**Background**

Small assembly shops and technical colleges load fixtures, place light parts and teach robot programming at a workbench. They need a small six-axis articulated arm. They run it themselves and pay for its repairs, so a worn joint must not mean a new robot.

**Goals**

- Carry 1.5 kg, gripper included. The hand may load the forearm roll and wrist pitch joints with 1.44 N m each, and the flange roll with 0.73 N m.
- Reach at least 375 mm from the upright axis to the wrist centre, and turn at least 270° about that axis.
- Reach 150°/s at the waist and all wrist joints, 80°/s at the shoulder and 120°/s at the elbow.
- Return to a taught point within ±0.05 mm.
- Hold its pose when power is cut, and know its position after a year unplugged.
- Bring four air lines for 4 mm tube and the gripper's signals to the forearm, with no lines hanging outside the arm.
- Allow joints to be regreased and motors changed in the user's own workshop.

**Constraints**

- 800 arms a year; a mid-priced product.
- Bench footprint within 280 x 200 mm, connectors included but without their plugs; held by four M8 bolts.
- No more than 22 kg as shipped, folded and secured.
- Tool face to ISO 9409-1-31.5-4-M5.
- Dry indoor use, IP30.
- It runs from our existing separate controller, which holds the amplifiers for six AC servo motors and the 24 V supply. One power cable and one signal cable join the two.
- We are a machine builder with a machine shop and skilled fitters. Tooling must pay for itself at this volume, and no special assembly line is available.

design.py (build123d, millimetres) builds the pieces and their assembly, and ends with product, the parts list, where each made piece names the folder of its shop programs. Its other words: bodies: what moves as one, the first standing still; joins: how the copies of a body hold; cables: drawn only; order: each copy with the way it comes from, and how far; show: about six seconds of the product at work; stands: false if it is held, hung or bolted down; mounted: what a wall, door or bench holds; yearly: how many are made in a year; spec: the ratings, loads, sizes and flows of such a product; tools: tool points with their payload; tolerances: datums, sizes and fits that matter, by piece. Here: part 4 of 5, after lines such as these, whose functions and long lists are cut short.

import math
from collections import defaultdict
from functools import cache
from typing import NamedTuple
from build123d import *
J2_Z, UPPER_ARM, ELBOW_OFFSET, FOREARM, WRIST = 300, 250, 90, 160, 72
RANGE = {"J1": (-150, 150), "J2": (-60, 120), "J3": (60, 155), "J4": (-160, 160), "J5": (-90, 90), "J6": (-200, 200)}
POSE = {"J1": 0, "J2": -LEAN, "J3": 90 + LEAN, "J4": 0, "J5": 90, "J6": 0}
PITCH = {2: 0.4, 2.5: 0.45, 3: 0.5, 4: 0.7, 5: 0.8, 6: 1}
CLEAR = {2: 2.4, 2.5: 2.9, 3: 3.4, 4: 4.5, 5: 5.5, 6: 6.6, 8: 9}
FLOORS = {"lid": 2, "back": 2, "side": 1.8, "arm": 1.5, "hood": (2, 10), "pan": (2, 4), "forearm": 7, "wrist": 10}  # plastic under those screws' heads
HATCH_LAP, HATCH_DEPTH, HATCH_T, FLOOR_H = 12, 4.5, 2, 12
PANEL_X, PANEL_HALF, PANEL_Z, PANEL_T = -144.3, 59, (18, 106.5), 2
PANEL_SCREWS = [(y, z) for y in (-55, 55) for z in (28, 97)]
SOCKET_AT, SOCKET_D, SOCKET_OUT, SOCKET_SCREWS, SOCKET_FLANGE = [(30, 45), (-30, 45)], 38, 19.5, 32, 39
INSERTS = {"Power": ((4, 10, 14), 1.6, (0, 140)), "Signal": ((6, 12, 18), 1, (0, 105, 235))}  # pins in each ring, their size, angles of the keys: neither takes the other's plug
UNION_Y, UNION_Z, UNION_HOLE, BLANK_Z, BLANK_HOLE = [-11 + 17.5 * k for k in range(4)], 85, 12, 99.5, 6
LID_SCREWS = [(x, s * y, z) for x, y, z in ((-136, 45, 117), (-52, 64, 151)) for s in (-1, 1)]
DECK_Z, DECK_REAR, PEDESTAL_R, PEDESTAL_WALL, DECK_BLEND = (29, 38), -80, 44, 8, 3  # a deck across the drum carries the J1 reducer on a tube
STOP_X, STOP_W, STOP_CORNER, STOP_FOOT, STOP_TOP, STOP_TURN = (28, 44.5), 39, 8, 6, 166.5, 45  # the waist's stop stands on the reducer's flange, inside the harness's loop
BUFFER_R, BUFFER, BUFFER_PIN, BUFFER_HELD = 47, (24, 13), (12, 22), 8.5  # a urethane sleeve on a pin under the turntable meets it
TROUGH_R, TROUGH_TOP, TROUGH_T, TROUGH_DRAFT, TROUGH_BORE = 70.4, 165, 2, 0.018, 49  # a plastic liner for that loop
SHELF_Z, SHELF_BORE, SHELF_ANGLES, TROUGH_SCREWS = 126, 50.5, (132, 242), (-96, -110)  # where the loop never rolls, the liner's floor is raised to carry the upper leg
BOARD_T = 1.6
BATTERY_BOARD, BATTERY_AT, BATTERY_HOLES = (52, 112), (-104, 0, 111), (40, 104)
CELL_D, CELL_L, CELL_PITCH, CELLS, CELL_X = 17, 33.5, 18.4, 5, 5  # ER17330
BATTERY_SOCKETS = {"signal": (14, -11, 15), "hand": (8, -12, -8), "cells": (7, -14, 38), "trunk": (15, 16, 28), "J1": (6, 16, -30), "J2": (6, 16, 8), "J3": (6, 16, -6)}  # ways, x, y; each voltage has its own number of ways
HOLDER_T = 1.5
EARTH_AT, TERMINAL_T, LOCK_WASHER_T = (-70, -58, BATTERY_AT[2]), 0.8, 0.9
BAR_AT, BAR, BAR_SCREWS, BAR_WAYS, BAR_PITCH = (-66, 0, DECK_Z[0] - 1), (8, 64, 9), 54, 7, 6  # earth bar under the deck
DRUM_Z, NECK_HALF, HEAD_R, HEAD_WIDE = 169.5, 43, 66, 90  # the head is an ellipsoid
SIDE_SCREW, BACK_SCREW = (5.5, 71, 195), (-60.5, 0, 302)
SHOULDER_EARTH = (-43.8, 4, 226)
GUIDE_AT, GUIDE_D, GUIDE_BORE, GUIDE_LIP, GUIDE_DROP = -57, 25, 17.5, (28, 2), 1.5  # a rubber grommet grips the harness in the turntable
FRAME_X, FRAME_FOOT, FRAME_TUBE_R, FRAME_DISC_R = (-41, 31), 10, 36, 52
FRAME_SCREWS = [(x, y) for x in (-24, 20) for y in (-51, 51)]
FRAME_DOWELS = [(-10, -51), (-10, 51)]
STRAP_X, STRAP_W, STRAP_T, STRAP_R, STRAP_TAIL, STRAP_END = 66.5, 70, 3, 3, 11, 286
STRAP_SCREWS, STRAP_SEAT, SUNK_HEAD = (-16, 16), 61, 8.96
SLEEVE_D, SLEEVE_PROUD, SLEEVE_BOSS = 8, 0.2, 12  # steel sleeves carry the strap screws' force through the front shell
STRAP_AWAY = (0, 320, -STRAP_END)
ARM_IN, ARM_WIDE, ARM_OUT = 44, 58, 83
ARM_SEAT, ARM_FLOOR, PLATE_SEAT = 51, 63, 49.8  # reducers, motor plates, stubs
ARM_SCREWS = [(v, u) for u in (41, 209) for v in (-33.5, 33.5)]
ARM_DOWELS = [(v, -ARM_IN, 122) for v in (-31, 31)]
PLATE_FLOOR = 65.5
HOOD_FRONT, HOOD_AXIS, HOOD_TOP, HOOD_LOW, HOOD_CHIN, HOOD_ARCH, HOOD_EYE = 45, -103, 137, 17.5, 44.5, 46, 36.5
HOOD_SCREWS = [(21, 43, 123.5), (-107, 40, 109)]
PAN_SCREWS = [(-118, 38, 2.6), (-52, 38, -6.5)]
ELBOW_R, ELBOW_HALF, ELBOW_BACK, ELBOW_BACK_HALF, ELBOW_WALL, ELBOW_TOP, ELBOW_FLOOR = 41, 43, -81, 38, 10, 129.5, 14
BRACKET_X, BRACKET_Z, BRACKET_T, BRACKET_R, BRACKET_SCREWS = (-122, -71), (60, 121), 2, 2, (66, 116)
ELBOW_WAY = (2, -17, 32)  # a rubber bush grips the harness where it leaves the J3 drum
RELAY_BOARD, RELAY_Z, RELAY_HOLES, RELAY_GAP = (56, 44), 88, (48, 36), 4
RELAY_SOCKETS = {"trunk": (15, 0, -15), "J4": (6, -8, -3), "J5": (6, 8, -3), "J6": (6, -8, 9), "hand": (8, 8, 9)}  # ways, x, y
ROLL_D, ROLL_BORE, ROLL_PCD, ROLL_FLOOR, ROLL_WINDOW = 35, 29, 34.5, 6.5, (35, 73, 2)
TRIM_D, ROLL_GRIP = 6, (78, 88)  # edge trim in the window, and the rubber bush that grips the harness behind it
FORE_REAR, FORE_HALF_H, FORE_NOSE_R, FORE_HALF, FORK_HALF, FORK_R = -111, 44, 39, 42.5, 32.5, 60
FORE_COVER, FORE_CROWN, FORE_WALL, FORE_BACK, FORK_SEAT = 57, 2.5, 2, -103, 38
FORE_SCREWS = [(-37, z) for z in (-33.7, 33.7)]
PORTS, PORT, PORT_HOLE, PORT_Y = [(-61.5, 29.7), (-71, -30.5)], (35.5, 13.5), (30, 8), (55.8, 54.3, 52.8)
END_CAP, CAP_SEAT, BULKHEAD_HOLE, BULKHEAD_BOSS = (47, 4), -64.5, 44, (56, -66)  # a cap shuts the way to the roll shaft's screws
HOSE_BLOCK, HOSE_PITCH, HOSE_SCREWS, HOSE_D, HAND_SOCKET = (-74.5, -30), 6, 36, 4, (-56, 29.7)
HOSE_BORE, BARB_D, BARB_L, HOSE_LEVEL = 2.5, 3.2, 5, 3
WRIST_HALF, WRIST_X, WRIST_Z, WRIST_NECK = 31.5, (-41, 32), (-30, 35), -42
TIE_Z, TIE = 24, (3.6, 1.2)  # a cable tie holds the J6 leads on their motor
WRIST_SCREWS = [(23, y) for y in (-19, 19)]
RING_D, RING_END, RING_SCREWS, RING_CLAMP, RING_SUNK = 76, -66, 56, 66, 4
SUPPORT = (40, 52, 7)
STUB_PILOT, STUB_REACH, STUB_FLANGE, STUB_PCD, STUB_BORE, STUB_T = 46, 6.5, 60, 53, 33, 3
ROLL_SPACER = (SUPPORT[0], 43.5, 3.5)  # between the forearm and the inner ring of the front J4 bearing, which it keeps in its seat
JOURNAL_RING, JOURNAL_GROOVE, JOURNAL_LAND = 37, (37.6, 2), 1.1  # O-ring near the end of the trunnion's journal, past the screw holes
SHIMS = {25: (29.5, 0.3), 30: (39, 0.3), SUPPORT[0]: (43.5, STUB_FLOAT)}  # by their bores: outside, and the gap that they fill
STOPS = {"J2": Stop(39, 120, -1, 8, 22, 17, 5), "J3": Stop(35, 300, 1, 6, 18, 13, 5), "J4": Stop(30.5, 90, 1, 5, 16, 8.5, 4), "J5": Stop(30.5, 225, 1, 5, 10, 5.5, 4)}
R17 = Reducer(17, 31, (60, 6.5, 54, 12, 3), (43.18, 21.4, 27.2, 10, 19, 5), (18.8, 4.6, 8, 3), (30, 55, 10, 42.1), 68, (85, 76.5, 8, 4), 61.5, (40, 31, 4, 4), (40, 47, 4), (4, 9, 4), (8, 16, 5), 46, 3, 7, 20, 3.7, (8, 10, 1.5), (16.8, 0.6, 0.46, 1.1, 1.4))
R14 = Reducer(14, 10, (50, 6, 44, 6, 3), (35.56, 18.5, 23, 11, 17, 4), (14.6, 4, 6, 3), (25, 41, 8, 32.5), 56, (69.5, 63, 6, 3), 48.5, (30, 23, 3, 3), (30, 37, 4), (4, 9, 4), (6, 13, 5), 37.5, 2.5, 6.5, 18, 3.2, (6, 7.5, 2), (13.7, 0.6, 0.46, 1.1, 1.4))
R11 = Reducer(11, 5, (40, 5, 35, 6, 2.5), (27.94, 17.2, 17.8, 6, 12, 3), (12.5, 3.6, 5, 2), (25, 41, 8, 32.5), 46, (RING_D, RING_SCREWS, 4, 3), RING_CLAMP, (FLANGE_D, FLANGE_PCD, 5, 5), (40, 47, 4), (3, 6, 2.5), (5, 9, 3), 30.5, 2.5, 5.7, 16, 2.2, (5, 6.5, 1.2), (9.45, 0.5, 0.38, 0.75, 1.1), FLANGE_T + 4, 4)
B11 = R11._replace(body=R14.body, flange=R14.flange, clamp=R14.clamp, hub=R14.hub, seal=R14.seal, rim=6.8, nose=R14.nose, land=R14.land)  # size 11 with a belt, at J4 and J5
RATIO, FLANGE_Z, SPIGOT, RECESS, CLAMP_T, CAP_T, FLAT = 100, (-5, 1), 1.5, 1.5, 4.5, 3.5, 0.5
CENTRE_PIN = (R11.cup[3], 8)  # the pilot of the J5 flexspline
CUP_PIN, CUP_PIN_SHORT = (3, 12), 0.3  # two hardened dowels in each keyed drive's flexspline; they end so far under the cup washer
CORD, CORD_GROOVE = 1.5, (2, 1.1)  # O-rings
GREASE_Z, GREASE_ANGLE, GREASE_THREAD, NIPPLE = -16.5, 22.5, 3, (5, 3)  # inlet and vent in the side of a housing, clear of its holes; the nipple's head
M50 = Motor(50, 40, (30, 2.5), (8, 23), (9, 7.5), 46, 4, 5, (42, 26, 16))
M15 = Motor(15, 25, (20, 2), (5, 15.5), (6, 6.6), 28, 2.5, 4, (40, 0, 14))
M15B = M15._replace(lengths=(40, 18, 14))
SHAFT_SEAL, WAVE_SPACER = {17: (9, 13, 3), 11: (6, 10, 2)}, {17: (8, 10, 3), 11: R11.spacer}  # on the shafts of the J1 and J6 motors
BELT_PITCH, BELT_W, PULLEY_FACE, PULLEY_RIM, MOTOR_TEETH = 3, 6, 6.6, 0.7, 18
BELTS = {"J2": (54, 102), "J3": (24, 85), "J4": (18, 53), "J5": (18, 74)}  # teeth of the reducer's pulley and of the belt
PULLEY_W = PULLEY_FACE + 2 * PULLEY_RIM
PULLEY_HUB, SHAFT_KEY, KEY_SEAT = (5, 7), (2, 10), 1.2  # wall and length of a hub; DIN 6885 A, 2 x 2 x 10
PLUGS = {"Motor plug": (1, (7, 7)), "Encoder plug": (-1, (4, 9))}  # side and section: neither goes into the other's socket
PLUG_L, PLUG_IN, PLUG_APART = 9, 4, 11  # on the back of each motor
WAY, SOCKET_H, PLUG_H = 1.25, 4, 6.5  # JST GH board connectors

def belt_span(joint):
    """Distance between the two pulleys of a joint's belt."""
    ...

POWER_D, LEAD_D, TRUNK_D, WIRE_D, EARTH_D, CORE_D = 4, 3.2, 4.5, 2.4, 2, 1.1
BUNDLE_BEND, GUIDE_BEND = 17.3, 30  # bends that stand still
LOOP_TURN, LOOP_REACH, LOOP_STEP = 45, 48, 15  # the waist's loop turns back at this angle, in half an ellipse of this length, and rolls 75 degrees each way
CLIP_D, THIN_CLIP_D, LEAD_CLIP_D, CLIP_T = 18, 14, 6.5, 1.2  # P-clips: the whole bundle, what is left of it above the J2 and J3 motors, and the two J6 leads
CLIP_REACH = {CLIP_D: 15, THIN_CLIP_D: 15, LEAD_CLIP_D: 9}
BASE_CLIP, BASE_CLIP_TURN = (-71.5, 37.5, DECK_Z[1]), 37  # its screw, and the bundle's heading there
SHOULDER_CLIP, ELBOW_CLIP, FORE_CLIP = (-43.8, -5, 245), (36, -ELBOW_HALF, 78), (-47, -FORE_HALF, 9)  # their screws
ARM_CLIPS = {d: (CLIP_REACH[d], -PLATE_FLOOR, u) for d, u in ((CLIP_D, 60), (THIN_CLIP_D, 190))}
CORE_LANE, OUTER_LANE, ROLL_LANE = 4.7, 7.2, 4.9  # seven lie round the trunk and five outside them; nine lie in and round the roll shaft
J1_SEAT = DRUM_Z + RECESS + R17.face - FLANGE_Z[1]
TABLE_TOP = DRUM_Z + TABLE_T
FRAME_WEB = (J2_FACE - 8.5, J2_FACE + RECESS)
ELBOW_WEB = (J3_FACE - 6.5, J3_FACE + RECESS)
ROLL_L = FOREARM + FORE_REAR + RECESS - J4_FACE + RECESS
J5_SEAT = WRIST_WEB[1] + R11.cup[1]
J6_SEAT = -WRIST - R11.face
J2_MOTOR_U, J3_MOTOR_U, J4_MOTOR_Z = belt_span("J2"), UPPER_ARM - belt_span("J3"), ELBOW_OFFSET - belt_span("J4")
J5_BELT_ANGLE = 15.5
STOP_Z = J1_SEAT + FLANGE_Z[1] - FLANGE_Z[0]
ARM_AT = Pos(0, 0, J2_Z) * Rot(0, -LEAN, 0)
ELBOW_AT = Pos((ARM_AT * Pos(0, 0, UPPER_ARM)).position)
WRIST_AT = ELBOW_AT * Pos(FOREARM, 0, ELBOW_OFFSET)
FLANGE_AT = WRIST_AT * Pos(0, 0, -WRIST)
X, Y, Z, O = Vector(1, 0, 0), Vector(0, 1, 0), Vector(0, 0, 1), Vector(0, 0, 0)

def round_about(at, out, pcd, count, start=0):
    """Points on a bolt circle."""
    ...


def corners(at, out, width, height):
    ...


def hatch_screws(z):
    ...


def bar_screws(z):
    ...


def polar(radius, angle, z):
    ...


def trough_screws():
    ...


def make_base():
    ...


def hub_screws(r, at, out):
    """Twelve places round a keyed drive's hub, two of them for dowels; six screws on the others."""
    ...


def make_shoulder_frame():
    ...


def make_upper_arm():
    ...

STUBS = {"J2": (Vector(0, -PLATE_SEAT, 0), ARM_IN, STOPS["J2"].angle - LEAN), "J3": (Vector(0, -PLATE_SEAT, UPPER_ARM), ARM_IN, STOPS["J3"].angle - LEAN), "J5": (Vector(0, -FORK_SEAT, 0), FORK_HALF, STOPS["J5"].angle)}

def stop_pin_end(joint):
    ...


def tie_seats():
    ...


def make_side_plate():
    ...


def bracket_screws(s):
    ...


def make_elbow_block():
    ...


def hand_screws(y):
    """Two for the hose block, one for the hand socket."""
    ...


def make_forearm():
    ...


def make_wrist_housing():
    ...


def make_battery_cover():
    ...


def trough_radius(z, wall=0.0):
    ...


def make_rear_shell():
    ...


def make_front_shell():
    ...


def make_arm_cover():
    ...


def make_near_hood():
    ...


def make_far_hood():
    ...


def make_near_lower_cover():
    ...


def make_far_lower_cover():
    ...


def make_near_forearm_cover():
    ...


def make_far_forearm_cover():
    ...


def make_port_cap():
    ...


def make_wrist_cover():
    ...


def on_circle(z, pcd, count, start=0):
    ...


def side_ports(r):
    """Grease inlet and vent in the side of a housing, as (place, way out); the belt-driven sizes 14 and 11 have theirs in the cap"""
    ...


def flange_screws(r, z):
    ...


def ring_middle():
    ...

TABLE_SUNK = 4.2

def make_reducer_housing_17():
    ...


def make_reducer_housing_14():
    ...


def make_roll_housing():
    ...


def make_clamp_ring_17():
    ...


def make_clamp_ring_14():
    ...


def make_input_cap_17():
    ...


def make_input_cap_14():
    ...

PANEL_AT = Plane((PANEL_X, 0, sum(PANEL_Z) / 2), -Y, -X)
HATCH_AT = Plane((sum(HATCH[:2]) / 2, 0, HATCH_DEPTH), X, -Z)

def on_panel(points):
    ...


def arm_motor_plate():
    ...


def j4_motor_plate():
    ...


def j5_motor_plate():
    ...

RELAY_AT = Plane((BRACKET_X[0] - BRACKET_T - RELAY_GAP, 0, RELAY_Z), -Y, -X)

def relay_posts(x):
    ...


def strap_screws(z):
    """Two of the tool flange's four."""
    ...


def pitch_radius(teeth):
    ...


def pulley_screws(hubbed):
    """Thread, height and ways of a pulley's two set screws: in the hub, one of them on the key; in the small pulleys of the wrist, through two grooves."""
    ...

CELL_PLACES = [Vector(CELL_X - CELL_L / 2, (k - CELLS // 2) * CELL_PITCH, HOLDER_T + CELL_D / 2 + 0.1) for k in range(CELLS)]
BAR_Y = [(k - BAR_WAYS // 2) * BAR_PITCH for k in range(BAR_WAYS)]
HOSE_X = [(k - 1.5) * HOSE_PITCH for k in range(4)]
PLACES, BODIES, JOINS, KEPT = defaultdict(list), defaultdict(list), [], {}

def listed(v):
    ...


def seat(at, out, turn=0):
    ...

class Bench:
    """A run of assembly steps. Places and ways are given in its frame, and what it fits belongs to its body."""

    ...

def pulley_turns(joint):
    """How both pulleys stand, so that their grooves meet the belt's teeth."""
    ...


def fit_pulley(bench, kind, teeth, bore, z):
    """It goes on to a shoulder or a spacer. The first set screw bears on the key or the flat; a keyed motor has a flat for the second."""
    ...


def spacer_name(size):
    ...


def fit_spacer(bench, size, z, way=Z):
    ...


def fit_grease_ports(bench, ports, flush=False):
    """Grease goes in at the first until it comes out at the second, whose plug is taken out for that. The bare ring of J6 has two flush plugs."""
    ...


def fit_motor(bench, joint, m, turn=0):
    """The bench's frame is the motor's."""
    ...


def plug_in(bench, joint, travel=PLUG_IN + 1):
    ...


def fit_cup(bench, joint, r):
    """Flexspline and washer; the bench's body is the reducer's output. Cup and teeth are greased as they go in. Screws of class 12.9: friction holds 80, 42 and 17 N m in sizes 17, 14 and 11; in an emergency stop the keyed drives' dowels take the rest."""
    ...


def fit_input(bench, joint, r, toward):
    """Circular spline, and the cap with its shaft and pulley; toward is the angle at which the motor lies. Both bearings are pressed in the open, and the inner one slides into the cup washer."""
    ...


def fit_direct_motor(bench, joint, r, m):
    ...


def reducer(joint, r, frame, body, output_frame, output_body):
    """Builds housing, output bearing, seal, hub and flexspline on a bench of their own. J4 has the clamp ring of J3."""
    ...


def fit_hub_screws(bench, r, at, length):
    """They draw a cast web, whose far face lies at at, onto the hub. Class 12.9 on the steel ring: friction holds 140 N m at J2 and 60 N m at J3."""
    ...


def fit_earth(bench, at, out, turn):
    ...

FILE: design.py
def fit_belt_drive(bench, joint, r, m, plate, toward, screws):
    """Motor, plate and pulley go in as one; then the belt."""
    line, face = KEPT[joint, "input"].frame * Rot(0, 0, toward), r.motor_pulley_z - m.shoulder[1]
    unit = Bench(line * Pos(belt_span(joint), 0, face) * Rot(0, 0, -toward), bench.body)
    turn = toward + pulley_turns(joint)[1]
    unit.fit(plate)
    fit_motor(unit, joint, m, turn - 90 * r.keyed)
    KEPT[joint, "motor pulley"] = fit_pulley(unit.on(unit.frame * Rot(0, 0, turn), f"{joint} rotor"), "Motor pulley", MOTOR_TEETH, m.shaft[0], m.shoulder[1])
    bench = bench.on(unit.frame)
    bench.take(f"{joint} motor", unit, Z, 130)
    bench.screws(4 if m is M50 else 3, 12 if m is M50 else 8, [(x, y, screws.t) for x, y, *_ in screws.slots], Z)
    KEPT[joint, "belt"] = bench.on(line).place(f"{joint} belt", Pos(0, 0, r.motor_pulley_z + PULLEY_W / 2))
    bench.steps.append({"put": [KEPT[joint, "belt"]], "in_place": "wound"})  # an endless belt: it is looped on with the motor slid in, then tightened


def fit_board(bench, joint, name, sockets):
    """The bench's frame is the board's; its connectors stand on +z."""
    unit = bench.aside()
    board = unit.fit(name)
    for key, (ways, x, y) in sockets.items():
        at = Pos(x, y, BOARD_T) * Rot(0, 0, 90 * (name == "Battery board"))
        KEPT[joint, key] = unit.fit(f"Board socket {ways}-way", at, Z, 20, board, "solder"), ways, Bench(bench.frame * at, bench.body)
    return unit


def plug_board(bench, joint, sockets):
    for key in sockets:
        socket, ways, at = KEPT[joint, key]
        bench.on(at.frame).fit(f"Board plug {ways}-way", travel=6, into=socket)


def fit_stub(bench, joint, link):
    """The stop pin, and the stub, which slides into its bearing and centres itself there before its screws are tightened."""
    (at, _, angle), stop = STUBS[joint], STOPS[joint]
    bench.pins(stop.d, stop.length, [stop_pin_end(joint)], -Y, stop.length, link, "Stop pin")
    bench.fit("Stub", seat(at, -Y, angle), -Y, 40)
    bench.screws(3, 8, round_about(at, -Y, STUB_PCD, 4, angle + 45), -Y, STUB_T)


def fit_clip(bench, d, at, out, turn=0, loop_out=True):
    """Its loop stands on the seat, or hangs beside it."""
    bench.fit(f"P-clip {d}", seat(at, out, turn) if loop_out else seat(Vector(at) + out * 2 * CLIP_T, -out, turn), out, 30)
    bench.screws(3, 8, [at], out, 2 * CLIP_T)


def fit_support(bench, at, out, inner_body, link):
    """Pressed in by its outer ring."""
    bench.bearing("Bearing 6808", seat(at, -out), out, inner_body, link)


def build_base(bench):
    bench.fit("Base")
    bench.fit("Cable trough", travel=140)
    bench.screws(3, 8, trough_screws(), Z, TROUGH_T, "Button screw")
    bar = bench.on(seat(BAR_AT, -Z))
    bar.fit("Earth bar", travel=40)
    bench.several("Lock washer", bar_screws(BAR_AT[2] - BAR[2]), -Z, 30)
    bench.screws(4, 18, bar_screws(BAR_AT[2]), -Z, BAR[2] + LOCK_WASHER_T)
    KEPT["base", "bar"] = bar
    frame = seat((0, 0, J1_SEAT + FLANGE_Z[1]), -Z, 180)
    drive = reducer("J1", R17, frame, "base", frame, "shoulder")
    fit_direct_motor(drive, "J1", R17, M50)
    bench.take("J1 drive", drive, Z, 160)
    stop = bench.on(Rot(0, 0, STOP_TURN))
    stop.fit("Stop block", travel=50)
    stop.screws(4, 20, [p for p in flange_screws(R17, STOP_Z) if p.X > STOP_X[0]], Z, STOP_FOOT)
    stop.screws(4, 14, [p for p in flange_screws(R17, STOP_Z) if p.X < STOP_X[0]], Z)
    fit_grease_ports(bench.on(frame), side_ports(R17))
    plug_in(bench, "J1")
    fit_earth(bench, EARTH_AT, Z, 90)
    fit_clip(bench, CLIP_D, BASE_CLIP, Z, BASE_CLIP_TURN + 90)
    board = fit_board(bench.on(seat(Vector(BATTERY_AT) + Z * BOARD_T, -Z)), "base", "Battery board", BATTERY_SOCKETS)
    bench.take("battery board", board, Z, 70)
    tray = bench.on(Pos(BATTERY_AT) * Pos(0, 0, BOARD_T))
    holder = tray.fit("Battery holder")
    tray.screws(3, 10, corners((0, 0, HOLDER_T), Z, *BATTERY_HOLES), Z)
    JOINS.extend([cell, holder, "snap"] for cell in tray.put([tray.place("Cell", seat(p, X)) for p in CELL_PLACES], Z, 50))
    plug_board(bench, "base", BATTERY_SOCKETS)
    panel = Bench(PANEL_AT.location, "base")
    plate = panel.fit("Connector plate")
    for at, name in zip(on_panel(SOCKET_AT), ("Power", "Signal")):
        socket = panel.fit(f"{name} socket", Pos(at), -Z, 30)
        panel.screws(2.5, 6, corners(at, Z, SOCKET_SCREWS, SOCKET_SCREWS), Z, PANEL_T, "Button screw")
        panel.fit(f"{name} socket cap", Pos(at + Z * (PANEL_T + SOCKET_OUT)), Z, 20, socket)
    unions = [Pos(p) * Rot(0, 0, 30) for p in on_panel((y, UNION_Z) for y in UNION_Y)]
    panel.put([panel.place("Air union", at) for at in unions], -Z, 30)
    panel.put([panel.place("Air union nut", at) for at in unions], Z, 30)
    panel.several("Blanking plug", on_panel((y, BLANK_Z) for y in UNION_Y), Z, 10, plate)
    bench.take("connector plate", panel, -X, 45)
    bench.screws(3, 8, [(PANEL_X, y, z) for y, z in PANEL_SCREWS], -X, PANEL_T, "Plated screw")


def build_shoulder(bench):
    table = bench.aside(Pos(0, 0, DRUM_Z))
    plate = table.fit("Turntable")
    table.fit("Waist grommet", Pos(GUIDE_AT, 0, 0), travel=20, into=plate)
    pin = table.pins(*BUFFER_PIN, [polar(-BUFFER_R, STOP_TURN, 0)], -Z, BUFFER_HELD, plate, "Stop pin")[0]
    table.several("Buffer", [polar(-BUFFER_R, STOP_TURN, 0)], -Z, 20, pin, "glue")
    table.pins(5, 16, [(x, y, 0) for x, y in FRAME_DOWELS], Z, -1, plate)
    bench.take("turntable", table, Z, 40)
    bench.screws(4, 8, on_circle(TABLE_TOP - TABLE_SUNK, R17.hub[1], 6), Z)
    frame = bench.fit("Shoulder frame")
    bench.screws(6, 16, [(x, y, TABLE_TOP + FRAME_FOOT) for x, y in FRAME_SCREWS], Z)
    fit_support(bench, (0, -NECK_HALF, J2_Z), -Y, "upper arm", frame)
    fit_clip(bench, CLIP_D, SHOULDER_CLIP, -X)
    fit_earth(bench, SHOULDER_EARTH, -X, 90)
    bench.fit("Rear shell", way=-X, travel=100)  # the leaning arm would bar its way; in service it comes off with the arm swung forward
    bench.screws(3, 8, [BACK_SCREW], -X, FLOORS["back"], "Plated screw")


def build_upper_arm(bench):
    arm = bench.aside()
    casting = arm.fit("Upper arm")
    arm.pins(5, 12, ARM_DOWELS, -Y, 6, casting)
    for joint, r, u, link, body, toward in (("J2", R17, 0, Pos(0, 0, J2_Z), "shoulder", -90), ("J3", R14, UPPER_ARM, ELBOW_AT, "elbow", 90)):
        y = ARM_SEAT - FLANGE_Z[0]
        drive = reducer(joint, r, ARM_AT * seat((0, y, u), Y), "upper arm", link * seat((0, y, 0), Y), body)
        fit_input(drive, joint, r, toward)
        arm.take(f"{joint} reducer", drive, Y, 90)
        arm.on(drive.frame).screws(r.flange[3], 12, flange_screws(r, FLANGE_Z[1]), Z)
        fit_grease_ports(arm.on(drive.frame), side_ports(r))
        fit_belt_drive(arm, joint, r, M50, "Arm motor plate", toward, arm_motor_plate())
    bench.take("upper arm", arm, Y, 160)
    fit_hub_screws(bench.on(Pos(), "shoulder"), R17, Vector(0, FRAME_WEB[0], J2_Z), 16)


def build_elbow(bench):
    elbow, back = bench.aside(), ELBOW_BACK + FLANGE_Z[0]
    casting = elbow.fit("Elbow block")
    grip = elbow.place("Cable bush", Pos(ELBOW_WAY) * Pos(0, 0, -ROLL_GRIP[0]))
    elbow.steps.append({"put": [grip], "path": [listed(Z * 14), listed(-Y * 60)]})
    JOINS.append([grip, casting, "press"])
    fit_support(elbow, (0, -ELBOW_HALF, 0), -Y, "upper arm", casting)
    frame = ELBOW_AT * seat((back, 0, ELBOW_OFFSET), -X)
    drive = reducer("J4", B11, frame, "elbow", frame, "forearm")
    fit_input(drive, "J4", B11, 90)
    roll = drive.on(frame * seat((0, 0, B11.face + RECESS), -Z), "forearm")
    shaft = roll.fit("Roll shaft")
    roll.screws(3, 12, hub_screws(B11, Z * (RECESS + ROLL_FLOOR), Z), Z)
    roll.pins(3, 10, on_circle(ROLL_L, ROLL_PCD, 1, 270), Z, 5, shaft)
    for s in (-1, 1):
        roll.fit("Edge trim", seat(Z * sum(ROLL_WINDOW[:2]) / 2, Z * s), X, 15, shaft, "glue")
    roll.fit("Cable bush", travel=30, into=shaft)
    elbow.take("J4 reducer", drive, -X, 160)
    fit_support(elbow, (HOOD_FRONT, 0, ELBOW_OFFSET), X, "forearm", casting)
    elbow.on(frame).screws(3, 12, flange_screws(B11, FLANGE_Z[1]), Z)  # the front bearing has centred the reducer
    fit_clip(elbow, THIN_CLIP_D, ELBOW_CLIP, -Y, loop_out=False)
    fit_belt_drive(elbow, "J4", B11, M15, "J4 motor plate", 90, j4_motor_plate())
    plug_in(elbow, "J4")
    guard = elbow.aside()
    bracket, (x, y, z) = guard.fit("Elbow bracket"), HOOD_SCREWS[1]
    for s in (-1, 1):
        guard.several("Clinch nut", [(x, s * (y - BRACKET_T), z)], -Y * s, 10, bracket)
    guard.put([guard.place("Standoff", seat(p, -X)) for p in relay_posts(BRACKET_X[0])], X, 12)
    JOINS.extend([post, bracket, "press"] for post in guard.steps[-1]["put"])
    relay = guard.on(ELBOW_AT * RELAY_AT.location)
    guard.take("relay board", fit_board(relay, "elbow", "Relay board", RELAY_SOCKETS), -X, 20)
    relay.screws(3, 6, corners((0, 0, BOARD_T), Z, *RELAY_HOLES), Z)
    plug_board(relay, "elbow", RELAY_SOCKETS)
    elbow.take("bracket", guard, -X, 60)
    for s in (-1, 1):
        elbow.screws(3, 8, bracket_screws(s), Y * s, BRACKET_T)
    bench.take("elbow", elbow, -Y, 110)
    fit_hub_screws(bench, R14, Y * ELBOW_WEB[0], 14)


def close_upper_arm(bench):
    plate = bench.fit("Side plate", way=-Y)
    bench.screws(5, 16, tie_seats(), -Y)
    for joint in ("J2", "J3"):
        fit_stub(bench, joint, plate)
        plug_in(bench, joint, 70)
    for d, at in ARM_CLIPS.items():
        fit_clip(bench, d, at, -Y)


def build_forearm(bench):
    fork = bench.aside()
    casting, stop = fork.fit("Forearm"), STOPS["J4"]
    fork.pins(stop.d, stop.length, [(FORE_REAR, 0, stop.radius)], -X, stop.held, casting, "Stop pin")
    fit_spacer(bench.on(bench.frame * seat(X * FORE_REAR, X)), ROLL_SPACER, -ROLL_SPACER[2])
    bench.take("forearm", fork, X, 40)
    bench.screws(3, 12, round_about((FORE_BACK, 0, 0), -X, ROLL_PCD, 6), X)
    bench.several("End cap", [X * CAP_SEAT], X, 110, casting)
    wrist = Bench(WRIST_AT, "wrist")
    housing = wrist.fit("Wrist housing")
    wrist.pins(*CENTRE_PIN, [Y * (J5_SEAT + B11.pilot_top)], Y, CENTRE_PIN[1], housing, "Centring pin")
    frame = WRIST_AT * seat((0, 0, J6_SEAT), Z)
    drive = reducer("J6", R11, frame, "wrist", frame, "flange")
    fit_grease_ports(drive, side_ports(R11), flush=True)
    fit_direct_motor(drive, "J6", R11, M15)
    wrist.take("J6 drive", drive, -Z, 110)
    wrist.on(frame).screws(3, 25, flange_screws(R11, RING_END - J6_SEAT + RING_SUNK), -Z)
    fit_support(wrist, (0, WRIST_HALF, 0), Y, "forearm", housing)
    fit_support(wrist, (0, -WRIST_HALF, 0), -Y, "forearm", housing)
    bench.take("wrist", wrist, X, 110)
    bench.fit(f"Shim {SUPPORT[0]}", seat(-Y * WRIST_HALF, -Y), -Y, 30)
    fit_stub(bench, "J5", casting)
    pitch, toward = bench.on(WRIST_AT * seat((0, J5_SEAT, 0), Y)), 180 + J5_BELT_ANGLE
    journal = pitch.aside()
    journal.fit("Trunnion")
    journal.steps.append({"put": [journal.place(f"O-ring {JOURNAL_RING}", Pos(0, 0, ring_middle()))], "in_place": "opened"})
    pitch.take("trunnion", journal, Z, 60)
    pitch.screws(3, 8, on_circle(FORK_SEAT + STUB_T - J5_SEAT, STUB_PCD, 4, 45), Z)
    fit_cup(pitch.on(body="wrist"), "J5", B11)
    fit_input(pitch, "J5", B11, toward)
    fit_belt_drive(bench, "J5", B11, M15B, "J5 motor plate", toward, j5_motor_plate())
    plug_in(bench, "J5")
    plug_in(bench, "J6", 30)
    tie = bench.on(body="wrist").place("Cable tie", Pos(0, 0, TIE_Z))
    bench.steps.append({"put": [tie], "in_place": "tied"})
    JOINS.append([tie, KEPT["J6", "encoder"], "tie"])
    fit_clip(bench, LEAD_CLIP_D, FORE_CLIP, -Y, 90)
    bench.fit("Hose block", seat((HOSE_BLOCK[0], -FORE_HALF, HOSE_BLOCK[1]), -Y), -Y, 20)
    bench.screws(3, 8, hand_screws(-FORE_HALF)[:2], -Y, 3)
    bench.fit("Hand socket", seat(hand_screws(-FORE_HALF)[2], -Y), -Y, 20)
    bench.screws(3, 8, hand_screws(-FORE_HALF)[2:], -Y, 2)

def fit_covers(bench):
    """They go on once the harness is clipped and plugged in."""
    bench.fit("Bottom plate", HATCH_AT.location, -Z, 20)
    bench.screws(3, 8, hatch_screws(HATCH_DEPTH), -Z, HATCH_T, "Button screw")
    bench.fit("Battery cover", travel=80)
    bench.several("Plated screw M3x8", [Vector(p) + Z * FLOORS["lid"] for p in LID_SCREWS], Z, 60)
    shoulder, wrist = bench.on(body="shoulder"), bench.on(WRIST_AT, "wrist")
    front = shoulder.aside()
    shell = front.fit("Front shell")
    front.several("Compression sleeve", [(STRAP_SEAT, y, J2_Z) for y in STRAP_SCREWS], X, 10, shell)
    shoulder.take("front shell", front, X, 100)
    for s in (-1, 1):
        shoulder.screws(3, 10, [(SIDE_SCREW[0], s * SIDE_SCREW[1], SIDE_SCREW[2])], Y * s, FLOORS["side"], "Plated screw")
    wrist.fit("Wrist cover", travel=30)
    wrist.screws(3, 16, [(x, y, WRIST_Z[1]) for x, y in WRIST_SCREWS], Z, FLOORS["wrist"], "Plated screw")
    for s, side in ((1, "Far"), (-1, "Near")):
        elbow, arm, fore, out = bench.on(ELBOW_AT, "elbow"), bench.on(ARM_AT, "upper arm"), bench.on(WRIST_AT, "forearm"), Y * s
        for name, seats, floors in ((f"{side} lower cover", PAN_SCREWS, FLOORS["pan"]), (f"{side} hood", HOOD_SCREWS, FLOORS["hood"])):
            elbow.fit(name, way=out, travel=110)
            for (x, y, z), floor in zip(seats, floors):
                elbow.screws(3, {2: 8, 4: 10, 10: 14}[floor], [(x, s * y, z)], out, floor, "Plated screw")
        arm.fit("Arm cover", Rot(0, 0, 180 * (s > 0)) * Pos(0, -ARM_OUT, 0), out, 20)
        arm.screws(3, 8, [(v, s * ARM_OUT, u) for v, u in ARM_SCREWS], out, FLOORS["arm"], "Plated screw")
        cover = fore.fit(f"{side} forearm cover", way=out, travel=30)
        fore.screws(3, 12, [(x, s * FORE_HALF, z) for x, z in FORE_SCREWS], out, FLOORS["forearm"], "Plated screw")
    for x, z in PORTS:
        fore.fit("Port cap", Pos(x, 0, z), -Y, 12, cover, "snap")


def fit_strap(bench):
    """It is bolted to flange and shoulder, and comes off before the robot runs."""
    bench.fit("Transport strap", way=X, travel=100)
    screws = [("flange", p, -Z, 5, 8, "Screw", 60) for p in strap_screws(FLANGE_AT.position.Z - STRAP_T)]
    screws += [("shoulder", Vector(STRAP_X + STRAP_T, y, J2_Z), X, 4, 16, "Countersunk screw", 21) for y in STRAP_SCREWS]
    joints = []
    for k, (link, at, out, d, length, kind, travel) in enumerate(screws, 1):
        name = f"strap screw {k}"
        bench.on(body=name).screws(d, length, [at], out, kind=kind)
        joints.append({"name": name, "type": "screw", "on": link, "moves": name, "at": listed(at), "axis": listed(out), "pitch": PITCH[d], "range": [0, round(360 * travel / PITCH[d])], "comes_out": True})
    out, away = {joint["name"]: joint["range"][1] for joint in joints}, Vector(STRAP_AWAY)
    return joints + [{"name": "strap", "type": "slide", "on": "base", "moves": "strap", "at": [STRAP_X, 0, J2_Z], "axis": listed(away.normalized()), "range": [0, int(away.length)], "loose": True, "after": out}]


BALL_NAMES = {R17.outer: "688", R14.outer: "686", R14.inner: "684", R11.inner: "MR63", R11.outer: "MR95", SUPPORT: "6808"}
LINE = Bench(Pos(), "base")
build_base(LINE)
build_shoulder(LINE.on(body="shoulder"))
build_upper_arm(LINE.on(ARM_AT, "upper arm"))
build_elbow(LINE.on(ELBOW_AT, "elbow"))
close_upper_arm(LINE.on(ARM_AT, "upper arm"))
build_forearm(LINE.on(WRIST_AT, "forearm"))
fit_covers(LINE)
STRAP_JOINTS = fit_strap(LINE.on(body="strap"))
UNSCREWED, UNSTRAPPED = STRAP_JOINTS[-1]["after"], {"strap": STRAP_JOINTS[-1]["range"][1]}


# ======================================================================== harness

LINKS = {"base": Pos(), "shoulder": Pos(), "upper arm": ARM_AT, "elbow": ELBOW_AT, "forearm": WRIST_AT, "wrist": WRIST_AT}


def via(body, *points):
    """Corners of a cable's way, from points in the link's frame: body, place in the base's frame, and the bend's radius if it isn't the cable's least."""
    return [(body, (LINKS[body] * Pos(Vector(p))).position, 0) for p in points]


def leaving(bench, at, way, d):
    """A cable's end, and the corner of its first bend."""
    return [(bench.body, bench.point(Vector(at) + way * reach), 0) for reach in (0, 3.2 * d)]


def clip_middle(d):
    """From a clip's seat."""
    return CLIP_T + d / 2


def rolling_loop():
    """Along the trough's floor, up its wall in half an ellipse, and back along the wall to the grommet. The bend that rolls has a radius of 38; no lead or hose in it bends to less than eight of its diameters."""
    half, low = CLIP_D / 2, DECK_Z[1] + TROUGH_T + CLIP_D / 2
    top, radius = SHELF_Z + half, lambda z: trough_radius(z, TROUGH_T) - half
    way = [(angle, low) for angle in range(LOOP_TURN + 5 * LOOP_STEP, LOOP_TURN, -LOOP_STEP)]
    for t in map(math.radians, range(0, 181, LOOP_STEP)):
        z = (low + top) / 2 - (top - low) / 2 * math.cos(t)
        way.append((LOOP_TURN - math.degrees(LOOP_REACH * math.sin(t) / radius(z)), z))
    way += [(angle, top) for angle in range(LOOP_TURN + LOOP_STEP, 180 - 2 * LOOP_STEP, LOOP_STEP)]
    rising = [(math.sin(t), top + GUIDE_BEND * (1 - math.cos(t))) for t in map(math.radians, range(0, 91, LOOP_STEP))]
    rising = [polar(radius(top) * (1 - s) - GUIDE_AT * s, 180 + math.degrees(GUIDE_BEND * (1 - s) / GUIDE_AT), z) for s, z in rising]
    return [("base", polar(radius(z), angle, z), math.inf) for angle, z in way] + [("shoulder", p, math.inf) for p in rising]


def trunk():
    """The bundle's middle, as named lengths: a rolling loop in the trough round the J1 pedestal, through both stubs, and a slack turn round the roll shaft into its window. It is held on both sides of each joint."""
    heading, floor = X.rotate(Axis.Z, BASE_CLIP_TURN), DECK_Z[1] + clip_middle(CLIP_D)
    held = Vector(*BASE_CLIP[:2], floor) + heading.cross(Z) * CLIP_REACH[CLIP_D]
    rising = (SHOULDER_CLIP[0] - clip_middle(CLIP_D), SHOULDER_CLIP[1] - CLIP_REACH[CLIP_D])
    low, high = (-PLATE_FLOOR - clip_middle(d) for d in ARM_CLIPS)
    climbing = (ELBOW_CLIP[0] - CLIP_REACH[THIN_CLIP_D], ELBOW_CLIP[1] - 2 * CLIP_T + clip_middle(THIN_CLIP_D))
    return {
        "waist": via("base", held - heading * 24) + rolling_loop() + via("shoulder", (GUIDE_AT, 0, 188)),
        "shoulder": via("shoulder", (*rising, 230), (*rising, J2_Z - 5), (0, rising[1], J2_Z - 5)) + via("upper arm", (-2.5, low, -4), (0, low, 48), (0, low, 72)),
        "middle": via("upper arm", (0, low, 130)),
        "arm": via("upper arm", (0, high, 172), (0, high, UPPER_ARM)) + via("elbow", (*ELBOW_WAY[:2], 0), (*ELBOW_WAY[:2], 52)),
        "climb": via("elbow", (*climbing, 63)),
        "roll": via("elbow", (*climbing, 99), (-30, -32, 115.5), (-27, 35, 115.5), (2, 35, 82), (5, 0, ELBOW_OFFSET)) + via("forearm", (FORE_BACK - 8, 0, 0)),
    }


def lane(radius, angle, *lengths):
    """The corners of these lengths of the trunk, moved aside to one place in the bundle."""
    names, corners_ = zip(*((name, corner) for name, run in trunk().items() for corner in run))
    ways, out = [(b[1] - a[1]).normalized() for a, b in zip(corners_, corners_[1:])], []
    side = Z.rotate(Axis(O, ways[0]), angle) * radius
    for name, (body, at, wide), before, after in zip(names, corners_, ways[:1] + ways, ways + ways[-1:]):
        mitre, inward = before + after, after - before
        bend = (wide or BUNDLE_BEND) - (side.dot(inward) / math.sqrt(1 - before.dot(after) ** 2) if inward.length > 1e-3 else 0)
        out += [(body, at + side - before * (side.dot(mitre) / before.dot(mitre)), bend)] * (name in lengths)
        side -= mitre * (2 * side.dot(mitre) / mitre.dot(mitre))
    return out


def cable(d, finish, *runs):
    """Rounds each corner, and gives points along the bends. A corner of endless radius is rounded as widely as its sides allow."""
    way = [corner for run in runs for corner in run]
    through = [(way[0][0], way[0][1], (way[1][1] - way[0][1]).normalized())]
    for (_, a, _), (body, b, radius), (_, c, _) in zip(way, way[1:], way[2:]):
        before, after, radius = (b - a).normalized(), (c - b).normalized(), max(radius, 3.1 * d)
        turn = math.radians(before.get_angle(after))
        if turn < 0.01:
            through.append((body, b, before))
            continue
        if radius == math.inf:
            radius = min((b - a).length, (c - b).length) / 2 / math.tan(turn / 2)
        inward, start, count = (after - before * before.dot(after)).normalized(), b - before * (radius * math.tan(turn / 2)), math.ceil(turn / 0.8)
        for t in (turn * k / count for k in range(count + 1)):
            through.append((body, start + (before * math.sin(t) + inward * (1 - math.cos(t))) * radius, before * math.cos(t) + inward * math.sin(t)))
    through.append((way[-1][0], way[-1][1], (way[-1][1] - way[-2][1]).normalized()))
    through = [p for p, q in zip(through, through[1:]) if p is through[0] or (p[1] - q[1]).length > 0.8] + through[-1:]
    return {"d": d, "finish": finish, "through": [[body, listed(at), listed(heading)] for body, at, heading in through]}


def harness():
    panel, fore = Bench(PANEL_AT.location, "base"), Bench(WRIST_AT, "forearm")
    power, signal = (lambda k, d, at=at: leaving(panel, round_about(at - Z * 14, Z, 18, 7)[k], -Z, d) for at in on_panel(SOCKET_AT))
    plug = lambda joint, name, d: leaving(KEPT[joint, "back"], (PLUGS[name][0] * PLUG_APART / 2, 0, PLUG_IN - PLUG_L), -Z, d)[::-1]
    motor, encoder = lambda joint, d: plug(joint, "Motor plug", d), lambda joint: plug(joint, "Encoder plug", LEAD_D)
    board = lambda link, key, d: leaving(KEPT[link, key][2], Z * PLUG_H, Z, d)
    earth = lambda link: leaving(KEPT[link, "earth"], (14, 0, 2), X, EARTH_D + 1)
    lower, middle, upper = (("waist", "shoulder", "middle", "arm")[:k] for k in (2, 3, 4))
    core, outer = lambda k, *lengths: lane(CORE_LANE, 360 * k / 7, *lengths), lambda k, *lengths: lane(OUTER_LANE, 360 * (k + 0.5) / 7, *lengths)
    roll = lambda k, *lengths: lane(ROLL_LANE, 360 * k / 8, *lengths, "roll")
    from_socket = lambda k, d, run: power(k, d) + run
    bar = lambda k, d: leaving(KEPT["base", "bar"], (-1, BAR_Y[k], BAR[2] / 2), -X, d + 5)
    from_board = lambda key, d, run: board("base", key, d) + run
    from_relay = lambda key, d, y, z: board("elbow", key, d) + via("elbow", (RELAY_AT.origin.X - BOARD_T - PLUG_H - 3.2 * d, y, z), (-116, -43, z), (-56, -43, z))
    window = lambda v, u: via("upper arm", (v, -PLATE_FLOOR - 8, u))
    side, behind, lying = PLUG_APART / 2, M15.side / 2 + LEAD_D / 2, -FORE_HALF - clip_middle(LEAD_CLIP_D)

    def to_wrist(s, x):
        """Through the forearm's clip and the stub, up the J6 motor under the tie, and over into its plug."""
        z, crest = s * LEAD_D / 2, encoder("J6")[0][1].Z - WRIST_AT.position.Z
        return via("forearm", (x, 0, z), (x, lying, z), (s * side, lying, z)) + via("wrist", (s * side, -behind, z), (s * side, -behind, TIE_Z + 6), (s * side, -20.5, crest - 13.5), (s * side, -20.5, crest))

    mains, lead = "black rubber", "grey rubber"
    cables = [
        cable(POWER_D, mains, power(0, POWER_D), via("base", (-98, 12, 8.5)), motor("J1", POWER_D)),
        cable(LEAD_D, lead, board("base", "J1", LEAD_D)[:1], via("base", (-88, 30, 70), (-100, 20, 9), (-30, -20, 10), (5.5, -24, 11)), encoder("J1")),
        cable(POWER_D, mains, from_socket(1, POWER_D, core(1, *lower)), window(side, J2_MOTOR_U), motor("J2", POWER_D)),
        cable(LEAD_D, lead, from_board("J2", LEAD_D, outer(2, *lower)), window(-side, J2_MOTOR_U), encoder("J2")),
        cable(POWER_D, mains, from_socket(2, POWER_D, core(2, *middle)), window(side, J3_MOTOR_U), motor("J3", POWER_D)),
        cable(LEAD_D, lead, from_board("J3", LEAD_D, outer(3, *middle)), window(-side, J3_MOTOR_U), encoder("J3")),
        cable(LEAD_D, mains, from_socket(3, LEAD_D, outer(1, *middle)), core(1, "arm"), via("elbow", (-3, 26, 60), (-21, 26, 42)), motor("J4", LEAD_D)),
        cable(TRUNK_D, lead, from_board("trunk", TRUNK_D, lane(0, 0, *upper)), via("elbow", (-24, -32, 57)), from_relay("trunk", TRUNK_D, -4, 43)[::-1]),
        cable(LEAD_D, lead, from_relay("J4", LEAD_D, 6, 37), via("elbow", (-21, -30, 42)), encoder("J4")),
        cable(POWER_D, mains, from_socket(4, POWER_D, core(0, *upper)), roll(0, "climb"), via("forearm", (-95, 0, -3), (-95, -51.5, -3)), motor("J5", POWER_D)),
        cable(LEAD_D, lead, from_relay("J5", LEAD_D, -12, 47.5), roll(1, "climb"), via("forearm", (-91, 0, 2), (-91, -49.2, 2)), encoder("J5")),
        cable(LEAD_D, mains, from_socket(5, LEAD_D, outer(4, *middle)), core(2, "arm"), roll(2, "climb"), to_wrist(1, -80), motor("J6", LEAD_D)),
        cable(LEAD_D, lead, from_relay("J6", LEAD_D, 2, 51), lane(0, 0, "climb", "roll"), to_wrist(-1, -76), encoder("J6")),
        cable(LEAD_D, lead, from_relay("hand", LEAD_D, -16, 54.5), roll(3, "climb"), via("forearm", (-86, 0, 6), (-86, -46.5, 6)), leaving(fore, (HAND_SOCKET[0] - 8, -FORE_HALF - 4, HAND_SOCKET[1]), -X, LEAD_D)[::-1]),
        cable(TRUNK_D, lead, signal(0, TRUNK_D), board("base", "signal", TRUNK_D)[::-1]),
        cable(LEAD_D, lead, signal(3, LEAD_D), board("base", "hand", LEAD_D)[::-1]),
        cable(WIRE_D, "red rubber", via("base", (BATTERY_AT[0] + CELL_X - CELL_L / 2 - 1.5, -35, 118), (-133.5, -35, 118), (-133.5, -38, 96.8)), board("base", "cells", WIRE_D)[::-1]),
        cable(EARTH_D, "green rubber", power(6, EARTH_D), via("base", (-96, -10, 66), (-74, -26, 92)), earth("base")[::-1]),
        cable(EARTH_D, "green rubber", bar(BAR_WAYS - 1, EARTH_D), via("base", (-98, -6, 44)), outer(5, "waist"), earth("shoulder")[::-1]),
    ]
    for k, d in enumerate((POWER_D, POWER_D, POWER_D, LEAD_D, POWER_D, LEAD_D)):  # each motor lead's jacket ends behind the socket, and its earth core goes to the bar
        start = power(k, d)[0][1] + X * 4 - Z * (d - CORE_D) / 2
        cables.append(cable(CORE_D, "green rubber", via("base", start, start + X * 4), bar(k, CORE_D)[::-1]))
    for k, (union, x) in enumerate(zip(on_panel((y, UNION_Z) for y in UNION_Y), HOSE_X)):
        x, y, run = x + HOSE_BLOCK[0], -FORE_HALF - HOSE_LEVEL, core(3 + k, *upper) + roll(4 + k, "climb")
        _, aside, level = (WRIST_AT.inverse() * Pos(run[-1][1])).position
        ending = via("forearm", (x - 3.5, aside, level), (x - 3.5, y, level), (x, y, HOSE_BLOCK[1] + 11), (x, y, HOSE_BLOCK[1] + HOSE_LEVEL + BARB_L))
        cables.append(cable(HOSE_D, "blue plastic", leaving(panel, union - Z * 13, -Z, HOSE_D), run, ending))
    return cables


# ======================================================================== product

PAINT, PLASTIC = "#e6e6e2 paint", "#e6e6e2 plastic"
ALUMINIUM, STEEL, SHEET = "aluminium 6061-T6", "steel C45", "steel DC01"
MOTORS = {"50 W": (M50, (400, 60, 230, 45)), "15 W": (M15, (95, 15, 0, 12)), "15 W braked": (M15B, (95, 18, 55, 12))}  # grams of stator, rotor, brake, encoder


def made(material, finish, *names):
    return {name: {"folder": name.lower().replace(" ", "_"), "material": material, "finish": finish} for name in names}


def bought(what, material, finish, grams, **more):
    return {"bought": what, "material": material, "finish": finish, "grams": grams, **more}


def thread(d, start, end, male=False, pitch=None):
    return {"male": male, "d": d, "pitch": pitch or PITCH[d], "from": listed(start), "to": listed(end)}


def sized(name, *sizes):
    return [f"{name} {size}" for size in sizes]


def pieces():
    out = {
        **made("aluminium A356", PAINT, "Base", "Upper arm", "Side plate", "Elbow block", "Forearm"),
        **made("aluminium A356", "aluminium", "Shoulder frame"),
        **made(ALUMINIUM, PAINT, "Wrist housing"),
        **made("ABS", PLASTIC, "Battery cover", "Rear shell", "Front shell", "Arm cover", "Wrist cover", *(f"{side} {what}" for side in ("Near", "Far") for what in ("hood", "lower cover", "forearm cover"))),
        **made("TPE", PLASTIC, "Port cap"),
        **made("PP", "black plastic", "Cable trough"),
        **made(ALUMINIUM, "aluminium", *sized("Reducer housing", 17, 14), "Roll housing", *sized("Input cap", 17, 14, 11), *sized("Motor adapter", 17, 11)),
        **made(ALUMINIUM, "dark steel", "Reducer housing 11", "Clamp ring 11"),
        **made(STEEL, "nickel", "Tool flange"),
        **made(STEEL, "bright steel", "Stub", "Trunnion", "Roll shaft", "Roll hub", *sized("Hub", 17, 14), *sized("Input shaft", 17, 14, 11)),
        **made(STEEL, "blackened steel", "Turntable", "Stop block", *sized("Clamp ring", 17, 14), *sized("Pressure ring", 17, 14), *sized("Bearing plate", 17, 14, 11), *sized("Cup washer", 17, 14, 11)),
        **made(SHEET, "zinc steel", "Bottom plate", "Elbow bracket"),
        **made("aluminium 5052-H32", "aluminium", "Arm motor plate", "J4 motor plate", "J5 motor plate"),
        **made(SHEET, "nickel", "Connector plate"),
        **made(SHEET, "#d49a12 paint", "Transport strap"),
        **made("FR4", "green plastic", "Battery board", "Relay board"),
    }
    for r, grams in ((R17, (75, 30, 45)), (R14, (45, 18, 27)), (R11, (25, 10, 15))):
        unit, z = f"strain wave reducer, {'high-torque ' * (r is not R11)}cup set {r.size}, {RATIO} to 1, {r.torque} N m, M{r.cup[5]} boss{' with two pin holes' * r.keyed}, Oldham hub inward", -r.wave[1] / 2
        out[f"Circular spline {r.size}"] = bought(unit, "ductile iron", "grey steel", grams[0])
        out[f"Flexspline {r.size}"] = bought(unit, "alloy steel", "bright steel", grams[1])
        out[f"Wave generator {r.size}"] = bought(unit, "bearing steel", "bright steel", grams[2], threads=[thread(r.wave[3], Z * z + way * r.wave[2] / 2, Z * z + way * r.wave[0] / 2) for way in (X, -Y)])
    for bore in (R17.spline[0], R14.spline[0], R11.spline[0], JOURNAL_RING):
        out[f"O-ring {bore}"] = {"bought": f"ORING {bore}x{CORD}"}
    for size, grams in ((R17.seal, 3), (R14.seal, 3), (SHAFT_SEAL[17], 0.5), (SHAFT_SEAL[11], 0.2)):
        out[f"Lip seal {size[0]}"] = bought("rotary shaft seal {} x {} x {}, type G, nbr".format(*size), "rubber", "black rubber", grams)
    for d, od, length in (R17.spacer, R14.spacer, R11.spacer, WAVE_SPACER[17], ROLL_SPACER):
        out[spacer_name((d, od, length))] = bought(f"spacer ring {d} x {od} x {length}, ground", "steel", "ground steel", round((od**2 - d**2) * length / 162, 1))
    for bore, (od, gap) in SHIMS.items():
        out[f"Shim {bore}"] = bought(f"shim ring {bore} x {od} x {gap}, hardened, from a set in steps of 0.01", "spring steel", "bright steel", round((od**2 - bore**2) * gap / 162, 1))
    for r in (R17, R14, R11):
        out[f"Retaining ring {r.outer[1]}"] = bought(f"spiral retaining ring without lugs, light duty, for a {r.outer[1]} mm bore, {r.clip[2]} thick", "spring steel", "blackened steel", round(r.outer[1] * r.clip[2] * r.clip[3] / 41, 2), flexible=True)
    for (d, od, width, _), load, grams in ((R17.roller, 8.36, (70.7, 49.3)), (R14.roller, 3.83, (29, 21))):
        for ring, g in zip(("outer", "inner"), grams):
            out[f"Crossed roller bearing {d} {ring} ring"] = bought(f"crossed roller bearing {d} x {od} x {width}, split outer ring, {load} kN", "bearing steel", "ground steel", g)
    rings = {"6808": (21, 12), "688": (2.7, 1.3), "686": (1.8, 0.8), "684": (0.7, 0.3), "MR95": (0.45, 0.2), "MR63": (0.2, 0.1)}  # grams
    for (d, od, width), name in BALL_NAMES.items():
        what = f"ball bearing {name}-2RS, {d} x {od} x {width}, contact seals"
        what = {"6808": f"thin section {what}, clearance C3, 3.4 kN", "684": f"ball bearing 684, {d} x {od} x {width}, shielded", "MR63": f"ball bearing MR63, {d} x {od} x {width}, shielded"}.get(name, what)
        out |= {f"Bearing {name} {ring} ring": bought(what, "bearing steel", "ground steel", g) for ring, g in zip(("outer", "inner"), rings[name])}
    for kind, (m, grams) in MOTORS.items():
        unit = f"AC servo motor {m.watts} W, {m.side} square, 3000 rpm, 4500 at most, {m.watts / 314:.3f} N m, 13 bit absolute encoder" + f", 24 V spring brake {m.watts / 157:.2f} N m" * bool(m.lengths[1])
        looks = (("Stator", "steel", "black paint"), ("Rotor", "steel", "bright steel"), ("Brake", "steel", "dark grey paint"), ("Encoder", "PBT", "black plastic"))
        out |= {f"{part} {kind}": bought(unit, material, finish, g) for (part, material, finish), g in zip(looks, grams) if g}
    for joint, (teeth, loop) in BELTS.items():
        out[f"{joint} belt"] = bought(f"timing belt round-tooth 3 mm, {BELT_W} wide, endless, {loop * BELT_PITCH} long, {loop} teeth", "rubber", "black rubber", round(0.04 * loop, 1), flexible=True)
    for kind, teeth, bore in (("Pulley", 54, 8), ("Pulley", 24, 6), ("Pulley", 18, 5), ("Motor pulley", 18, 8), ("Motor pulley", 18, 5)):
        hubbed = bore > M15.shaft[0]
        (d, z, ways), reach = pulley_screws(hubbed), bore / 2 + PULLEY_HUB[0] if hubbed else pitch_radius(teeth) - 1.66
        holes = [thread(d, way * bore / 2 + Z * z, way * reach + Z * z) for way in ways]
        form = ("plain" if kind == "Pulley" else "flanged") + (", hub, keyway" if hubbed else ", without hub")
        out[f"{kind} {teeth}T bore {bore}"] = bought(f"timing pulley HTD 3M, {teeth} teeth, {BELT_W} mm belt, bore {bore}, {form}, two set screws", "aluminium 6061", "aluminium", round(teeth**2 / 75 + 3.5 * hubbed, 1), threads=holes)
    flange = [thread(2.5, p, p - Z * 4) for p in corners(O, Z, SOCKET_SCREWS, SOCKET_SCREWS)]
    for name, rating, colour in (("Power", "250 V 10 A", "#d2262e"), ("Signal", "50 V 3 A", "#e6d21e")):
        pins, _, keys = INSERTS[name]
        out[f"{name} socket"] = bought(f"circular flange connector, metal shell, {sum(pins)} pins, keyed at {', '.join(map(str, keys))} degrees, {rating}", "aluminium", "black paint", 62, threads=flange)
        out[f"{name} socket cap"] = bought(f"dust cap for a {SOCKET_D} mm {name.lower()} connector", "LDPE", f"{colour} plastic", 5)
    for ways in sorted({ways for ways, *_ in BATTERY_SOCKETS.values()}):
        out[f"Board socket {ways}-way"] = bought(f"board connector JST GH, {ways} ways, upright, 50 V 1 A", "PA6", "white plastic", 0.3)
        out[f"Board plug {ways}-way"] = bought(f"keyed crimp plug JST GH, {ways} ways, 50 V 1 A", "PBT", "white plastic", 0.2)
    union = "push-in bulkhead union M12 x 1, 4 mm tube, 10 bar"
    out |= {
        "Motor plug": bought("keyed crimp plug, 6 ways, 250 V 3 A", "PA6", "white plastic", 0.6),
        "Encoder plug": bought("keyed crimp plug, flat, 6 ways, 50 V 1 A", "PA6", "black plastic", 0.4),
        "Key": bought("parallel key DIN 6885 A, {0} x {0} x {1}".format(*SHAFT_KEY), "steel", "bright steel", 0.3),
        "Grease nipple": bought("miniature grease nipple M3, for a needle nozzle", "brass", "nickel", 0.5, threads=[thread(GREASE_THREAD, O, -Z * 2.5, True)]),
        "Vent plug": bought("miniature screw plug M3, hexagon head, with sealant", "brass", "nickel", 0.4, threads=[thread(GREASE_THREAD, O, -Z * 2.5, True)]),
        "Buffer": bought(f"urethane buffer sleeve {BUFFER[0]} x {BUFFER_PIN[0]} x {BUFFER[1]}, 90 Shore A", "rubber", "#c89a3c rubber", 5),
        "Waist grommet": bought(f"slit rubber sleeve grommet for a {GUIDE_D} mm hole, bore {GUIDE_BORE}", "rubber", "black rubber", 5),
        "End cap": bought("rubber-coated sealing cap {} x {}, type EC, nbr".format(*END_CAP), "rubber", "black rubber", 9),
        "Compression sleeve": bought(f"knurled compression limiter {CLEAR[4]} x {SLEEVE_D} x {STRAP_X - STRAP_SEAT}, for M4", "steel", "zinc steel", 1.5),
        "Earth bar": bought(f"earth terminal bar, {BAR_WAYS} ways, 0.25 to 2.5 mm2, two M4 fixings", "brass", "nickel", 36),
        "Centring pin {}x{}".format(*CENTRE_PIN): bought("hardened dowel pin {} h5 x {}, steel".format(*CENTRE_PIN), "hardened steel, 60 HRC", "ground steel", 1.8),
        "Cup pin {}x{}".format(*CUP_PIN): bought("hardened dowel pin {} m6 x {}, steel, ISO 8734".format(*CUP_PIN), "hardened steel, 60 HRC", "ground steel", 0.7),
        "Cable bush": bought(f"slit rubber cable bush {ROLL_BORE} x {THIN_CLIP_D} x {ROLL_GRIP[1] - ROLL_GRIP[0]}", "rubber", "black rubber", 6),
        "Edge trim": bought("rubber edge trim for a 3 mm wall, cut to length", "rubber", "black rubber", 0.6),
        "Cable tie": bought("cable tie 3.6 x 140, nylon, 180 N", "PA6", "black plastic", 0.6, flexible=True),
        "Air union": bought(union, "brass", "black plastic", 14, threads=[thread(UNION_HOLE, O, Z * 9, True, 1)]),
        "Air union nut": bought("panel nut of a bulkhead union, M12 x 1, 14 across flats", "brass", "nickel", 2, threads=[thread(UNION_HOLE, Z * PANEL_T, Z * (PANEL_T + 4), False, 1)]),
        "Blanking plug": bought(f"blanking plug for a {BLANK_HOLE} mm hole", "rubber", "black rubber", 0.6),
        "Battery holder": bought("battery holder for five 2/3 A cells, 3.6 V, a lead to each", "PP", "black plastic", 24),
        "Cell": bought("primary lithium cell ER17330, 3.6 V 1.7 Ah", "steel", "#7a3f98 plastic", 13),
        **{f"P-clip {d}": bought(f"nylon P-clip {d} mm, 10 wide, M3, black", "PA6", "black plastic", 1.2, flexible=True) for d in CLIP_REACH},
        **{f"Stop pin {d}x{length}": bought(f"hardened dowel pin {d} m6 x {length}, steel, ISO 8734", "hardened steel, 60 HRC", "ground steel", round(d**2 * length / 162, 1)) for d, length in [BUFFER_PIN, *((s.d, s.length) for s in STOPS.values())]},
        "Lock washer": bought("spring lock washer M4, DIN 127 B, 4.1 x 7.6 x 0.9", "zinc steel", "zinc steel", 0.2),
        "Earth terminal": bought("crimp ring terminal M4, 1-2.5 mm2", "copper, tinned", "tin", 0.6),
        "Hose block": bought(f"tube manifold, 4 barbed elbows, for {HOSE_D} x {HOSE_BORE} polyurethane tube, 8 bar", "PBT", "black plastic", 3),
        "Hand socket": bought("keyed panel socket, 6 ways, 50 V 1 A", "PA6", "black plastic", 1.5),
        "Clinch nut": {"bought": "CLINCH M3"},
        "Standoff": {"bought": f"STANDOFF M3x{BRACKET_T + RELAY_GAP}"},
    }
    standards = {"Screw": ("ISO4762", "black steel"), "Plated screw": ("ISO4762", "nickel"), "Button screw": ("ISO7380", "black steel"), "Countersunk screw": ("ISO10642", "black steel"), "Set screw": ("ISO4026", "black steel"), "Pin": ("ISO2338", "ground steel")}
    for name in PLACES:
        kind, _, size = name.rpartition(" ")
        if kind in standards:
            out[name] = {"bought": f"{standards[kind][0]} {size}", "finish": standards[kind][1]}
    return out


# The moving link, the link that carries it, a point on the axis, the axis; N m rated and peak, degrees a second, brake
# Gearing in all: J2 300 to 1, J3 133 to 1, the others 100 to 1. The reducers set the rated torques of J2 and J3, the motors those of the others.
# J4 to J6: of the motor's 0.048 N m a size 11 set takes 0.015 to run, and passes on 85% of the rest.
AXES = {
    "J1": ("shoulder", "base", Pos(0, 0, DRUM_Z), Z, 11, 33, 180, True),
    "J2": ("upper arm", "shoulder", ARM_AT, Y, 31, 70, 90, True),
    "J3": ("elbow", "upper arm", ELBOW_AT, Y, 10, 28, 135, True),
    "J4": ("forearm", "elbow", ELBOW_AT * Pos(0, 0, ELBOW_OFFSET), X, 2.8, 10, 180, False),
    "J5": ("wrist", "forearm", WRIST_AT, Y, 2.8, 10, 180, True),
    "J6": ("flange", "wrist", FLANGE_AT, -Z, 2.8, 10, 210, False),
}


def mechanism():
    """Each axis, the shafts that drive it, and their couples."""
    joints, couples, drives = [], [], []
    for name, (moves, on, at, axis, rated, peak, speed, brake) in AXES.items():
        hinge = {"type": "hinge", "axis": listed(axis)}
        joints.append({"name": name, **hinge, "on": on, "moves": moves, "at": listed(at.position), "range": [limit - POSE[name] for limit in RANGE[name]], "after": UNSTRAPPED})
        back, shaft = KEPT[name, "back"], f"{name} input" if name in BELTS else f"{name} rotor"
        joints.append({"name": f"{name} rotor", **hinge, "on": back.body, "moves": f"{name} rotor", "at": listed(back.point(Z * 30))})
        couples.append({"follows": shaft, "drive": name, "ratio": RATIO if back.body == moves else -RATIO, "between": [KEPT[name, "wave generator"], KEPT[name, "flexspline"]], "unit": True})
        if name in BELTS:
            joints.append({"name": shaft, **hinge, "on": back.body, "moves": shaft, "at": listed(KEPT[name, "input"].point(O))})
            couples.append({"follows": f"{name} rotor", "drive": shaft, "between": [KEPT[name, "motor pulley"], KEPT[name, "pulley"]], "belt": KEPT[name, "belt"]})
        drives.append({"joint": name, "by": KEPT[name, "motor"], "rated": rated, "peak": peak, "speed": speed, "brake": brake})
    return {"joints": joints + STRAP_JOINTS, "couples": couples, "drives": drives}


if __name__ == "__main__":
    assembly = Compound(children=[
        *[at * make_base() for at in PLACES["Base"]],  # Base
        *[at * make_upper_arm() for at in PLACES["Upper arm"]],  # Upper arm
        *[at * make_side_plate() for at in PLACES["Side plate"]],  # Side plate
        *[at * make_elbow_block() for at in PLACES["Elbow block"]],  # Elbow block
        *[at * make_forearm() for at in PLACES["Forearm"]],  # Forearm
        *[at * make_shoulder_frame() for at in PLACES["Shoulder frame"]],  # Shoulder frame
        *[at * make_wrist_housing() for at in PLACES["Wrist housing"]],  # Wrist housing
        *[at * make_battery_cover() for at in PLACES["Battery cover"]],  # Battery cover
        *[at * make_rear_shell() for at in PLACES["Rear shell"]],  # Rear shell
        *[at * make_front_shell() for at in PLACES["Front shell"]],  # Front shell
        *[at * make_arm_cover() for at in PLACES["Arm cover"]],  # Arm cover
        *[at * make_wrist_cover() for at in PLACES["Wrist cover"]],  # Wrist cover
        *[at * make_near_hood() for at in PLACES["Near hood"]],  # Near hood
        *[at * make_near_lower_cover() for at in PLACES["Near lower cover"]],  # Near lower cover
        *[at * make_near_forearm_cover() for at in PLACES["Near forearm cover"]],  # Near forearm cover
        *[at * make_far_hood() for at in PLACES["Far hood"]],  # Far hood
        *[at * make_far_lower_cover() for at in PLACES["Far lower cover"]],  # Far lower cover
        *[at * make_far_forearm_cover() for at in PLACES["Far forearm cover"]],  # Far forearm cover
        *[at * make_port_cap() for at in PLACES["Port cap"]],  # Port cap
        *[at * make_reducer_housing_17() for at in PLACES["Reducer housing 17"]],  # Reducer housing 17
        *[at * make_reducer_housing_14() for at in PLACES["Reducer housing 14"]],  # Reducer housing 14
        *[at * make_roll_housing() for at in PLACES["Roll housing"]],  # Roll housing
        *[at * make_clamp_ring_17() for at in PLACES["Clamp ring 17"]],  # Clamp ring 17
        *[at * make_clamp_ring_14() for at in PLACES["Clamp ring 14"]],  # Clamp ring 14
        *[at * make_input_cap_17() for at in PLACES["Input cap 17"]],  # Input cap 17

        *[at * make_input_cap_14() for at in PLACES["Input cap 14"]],  # Input cap 14
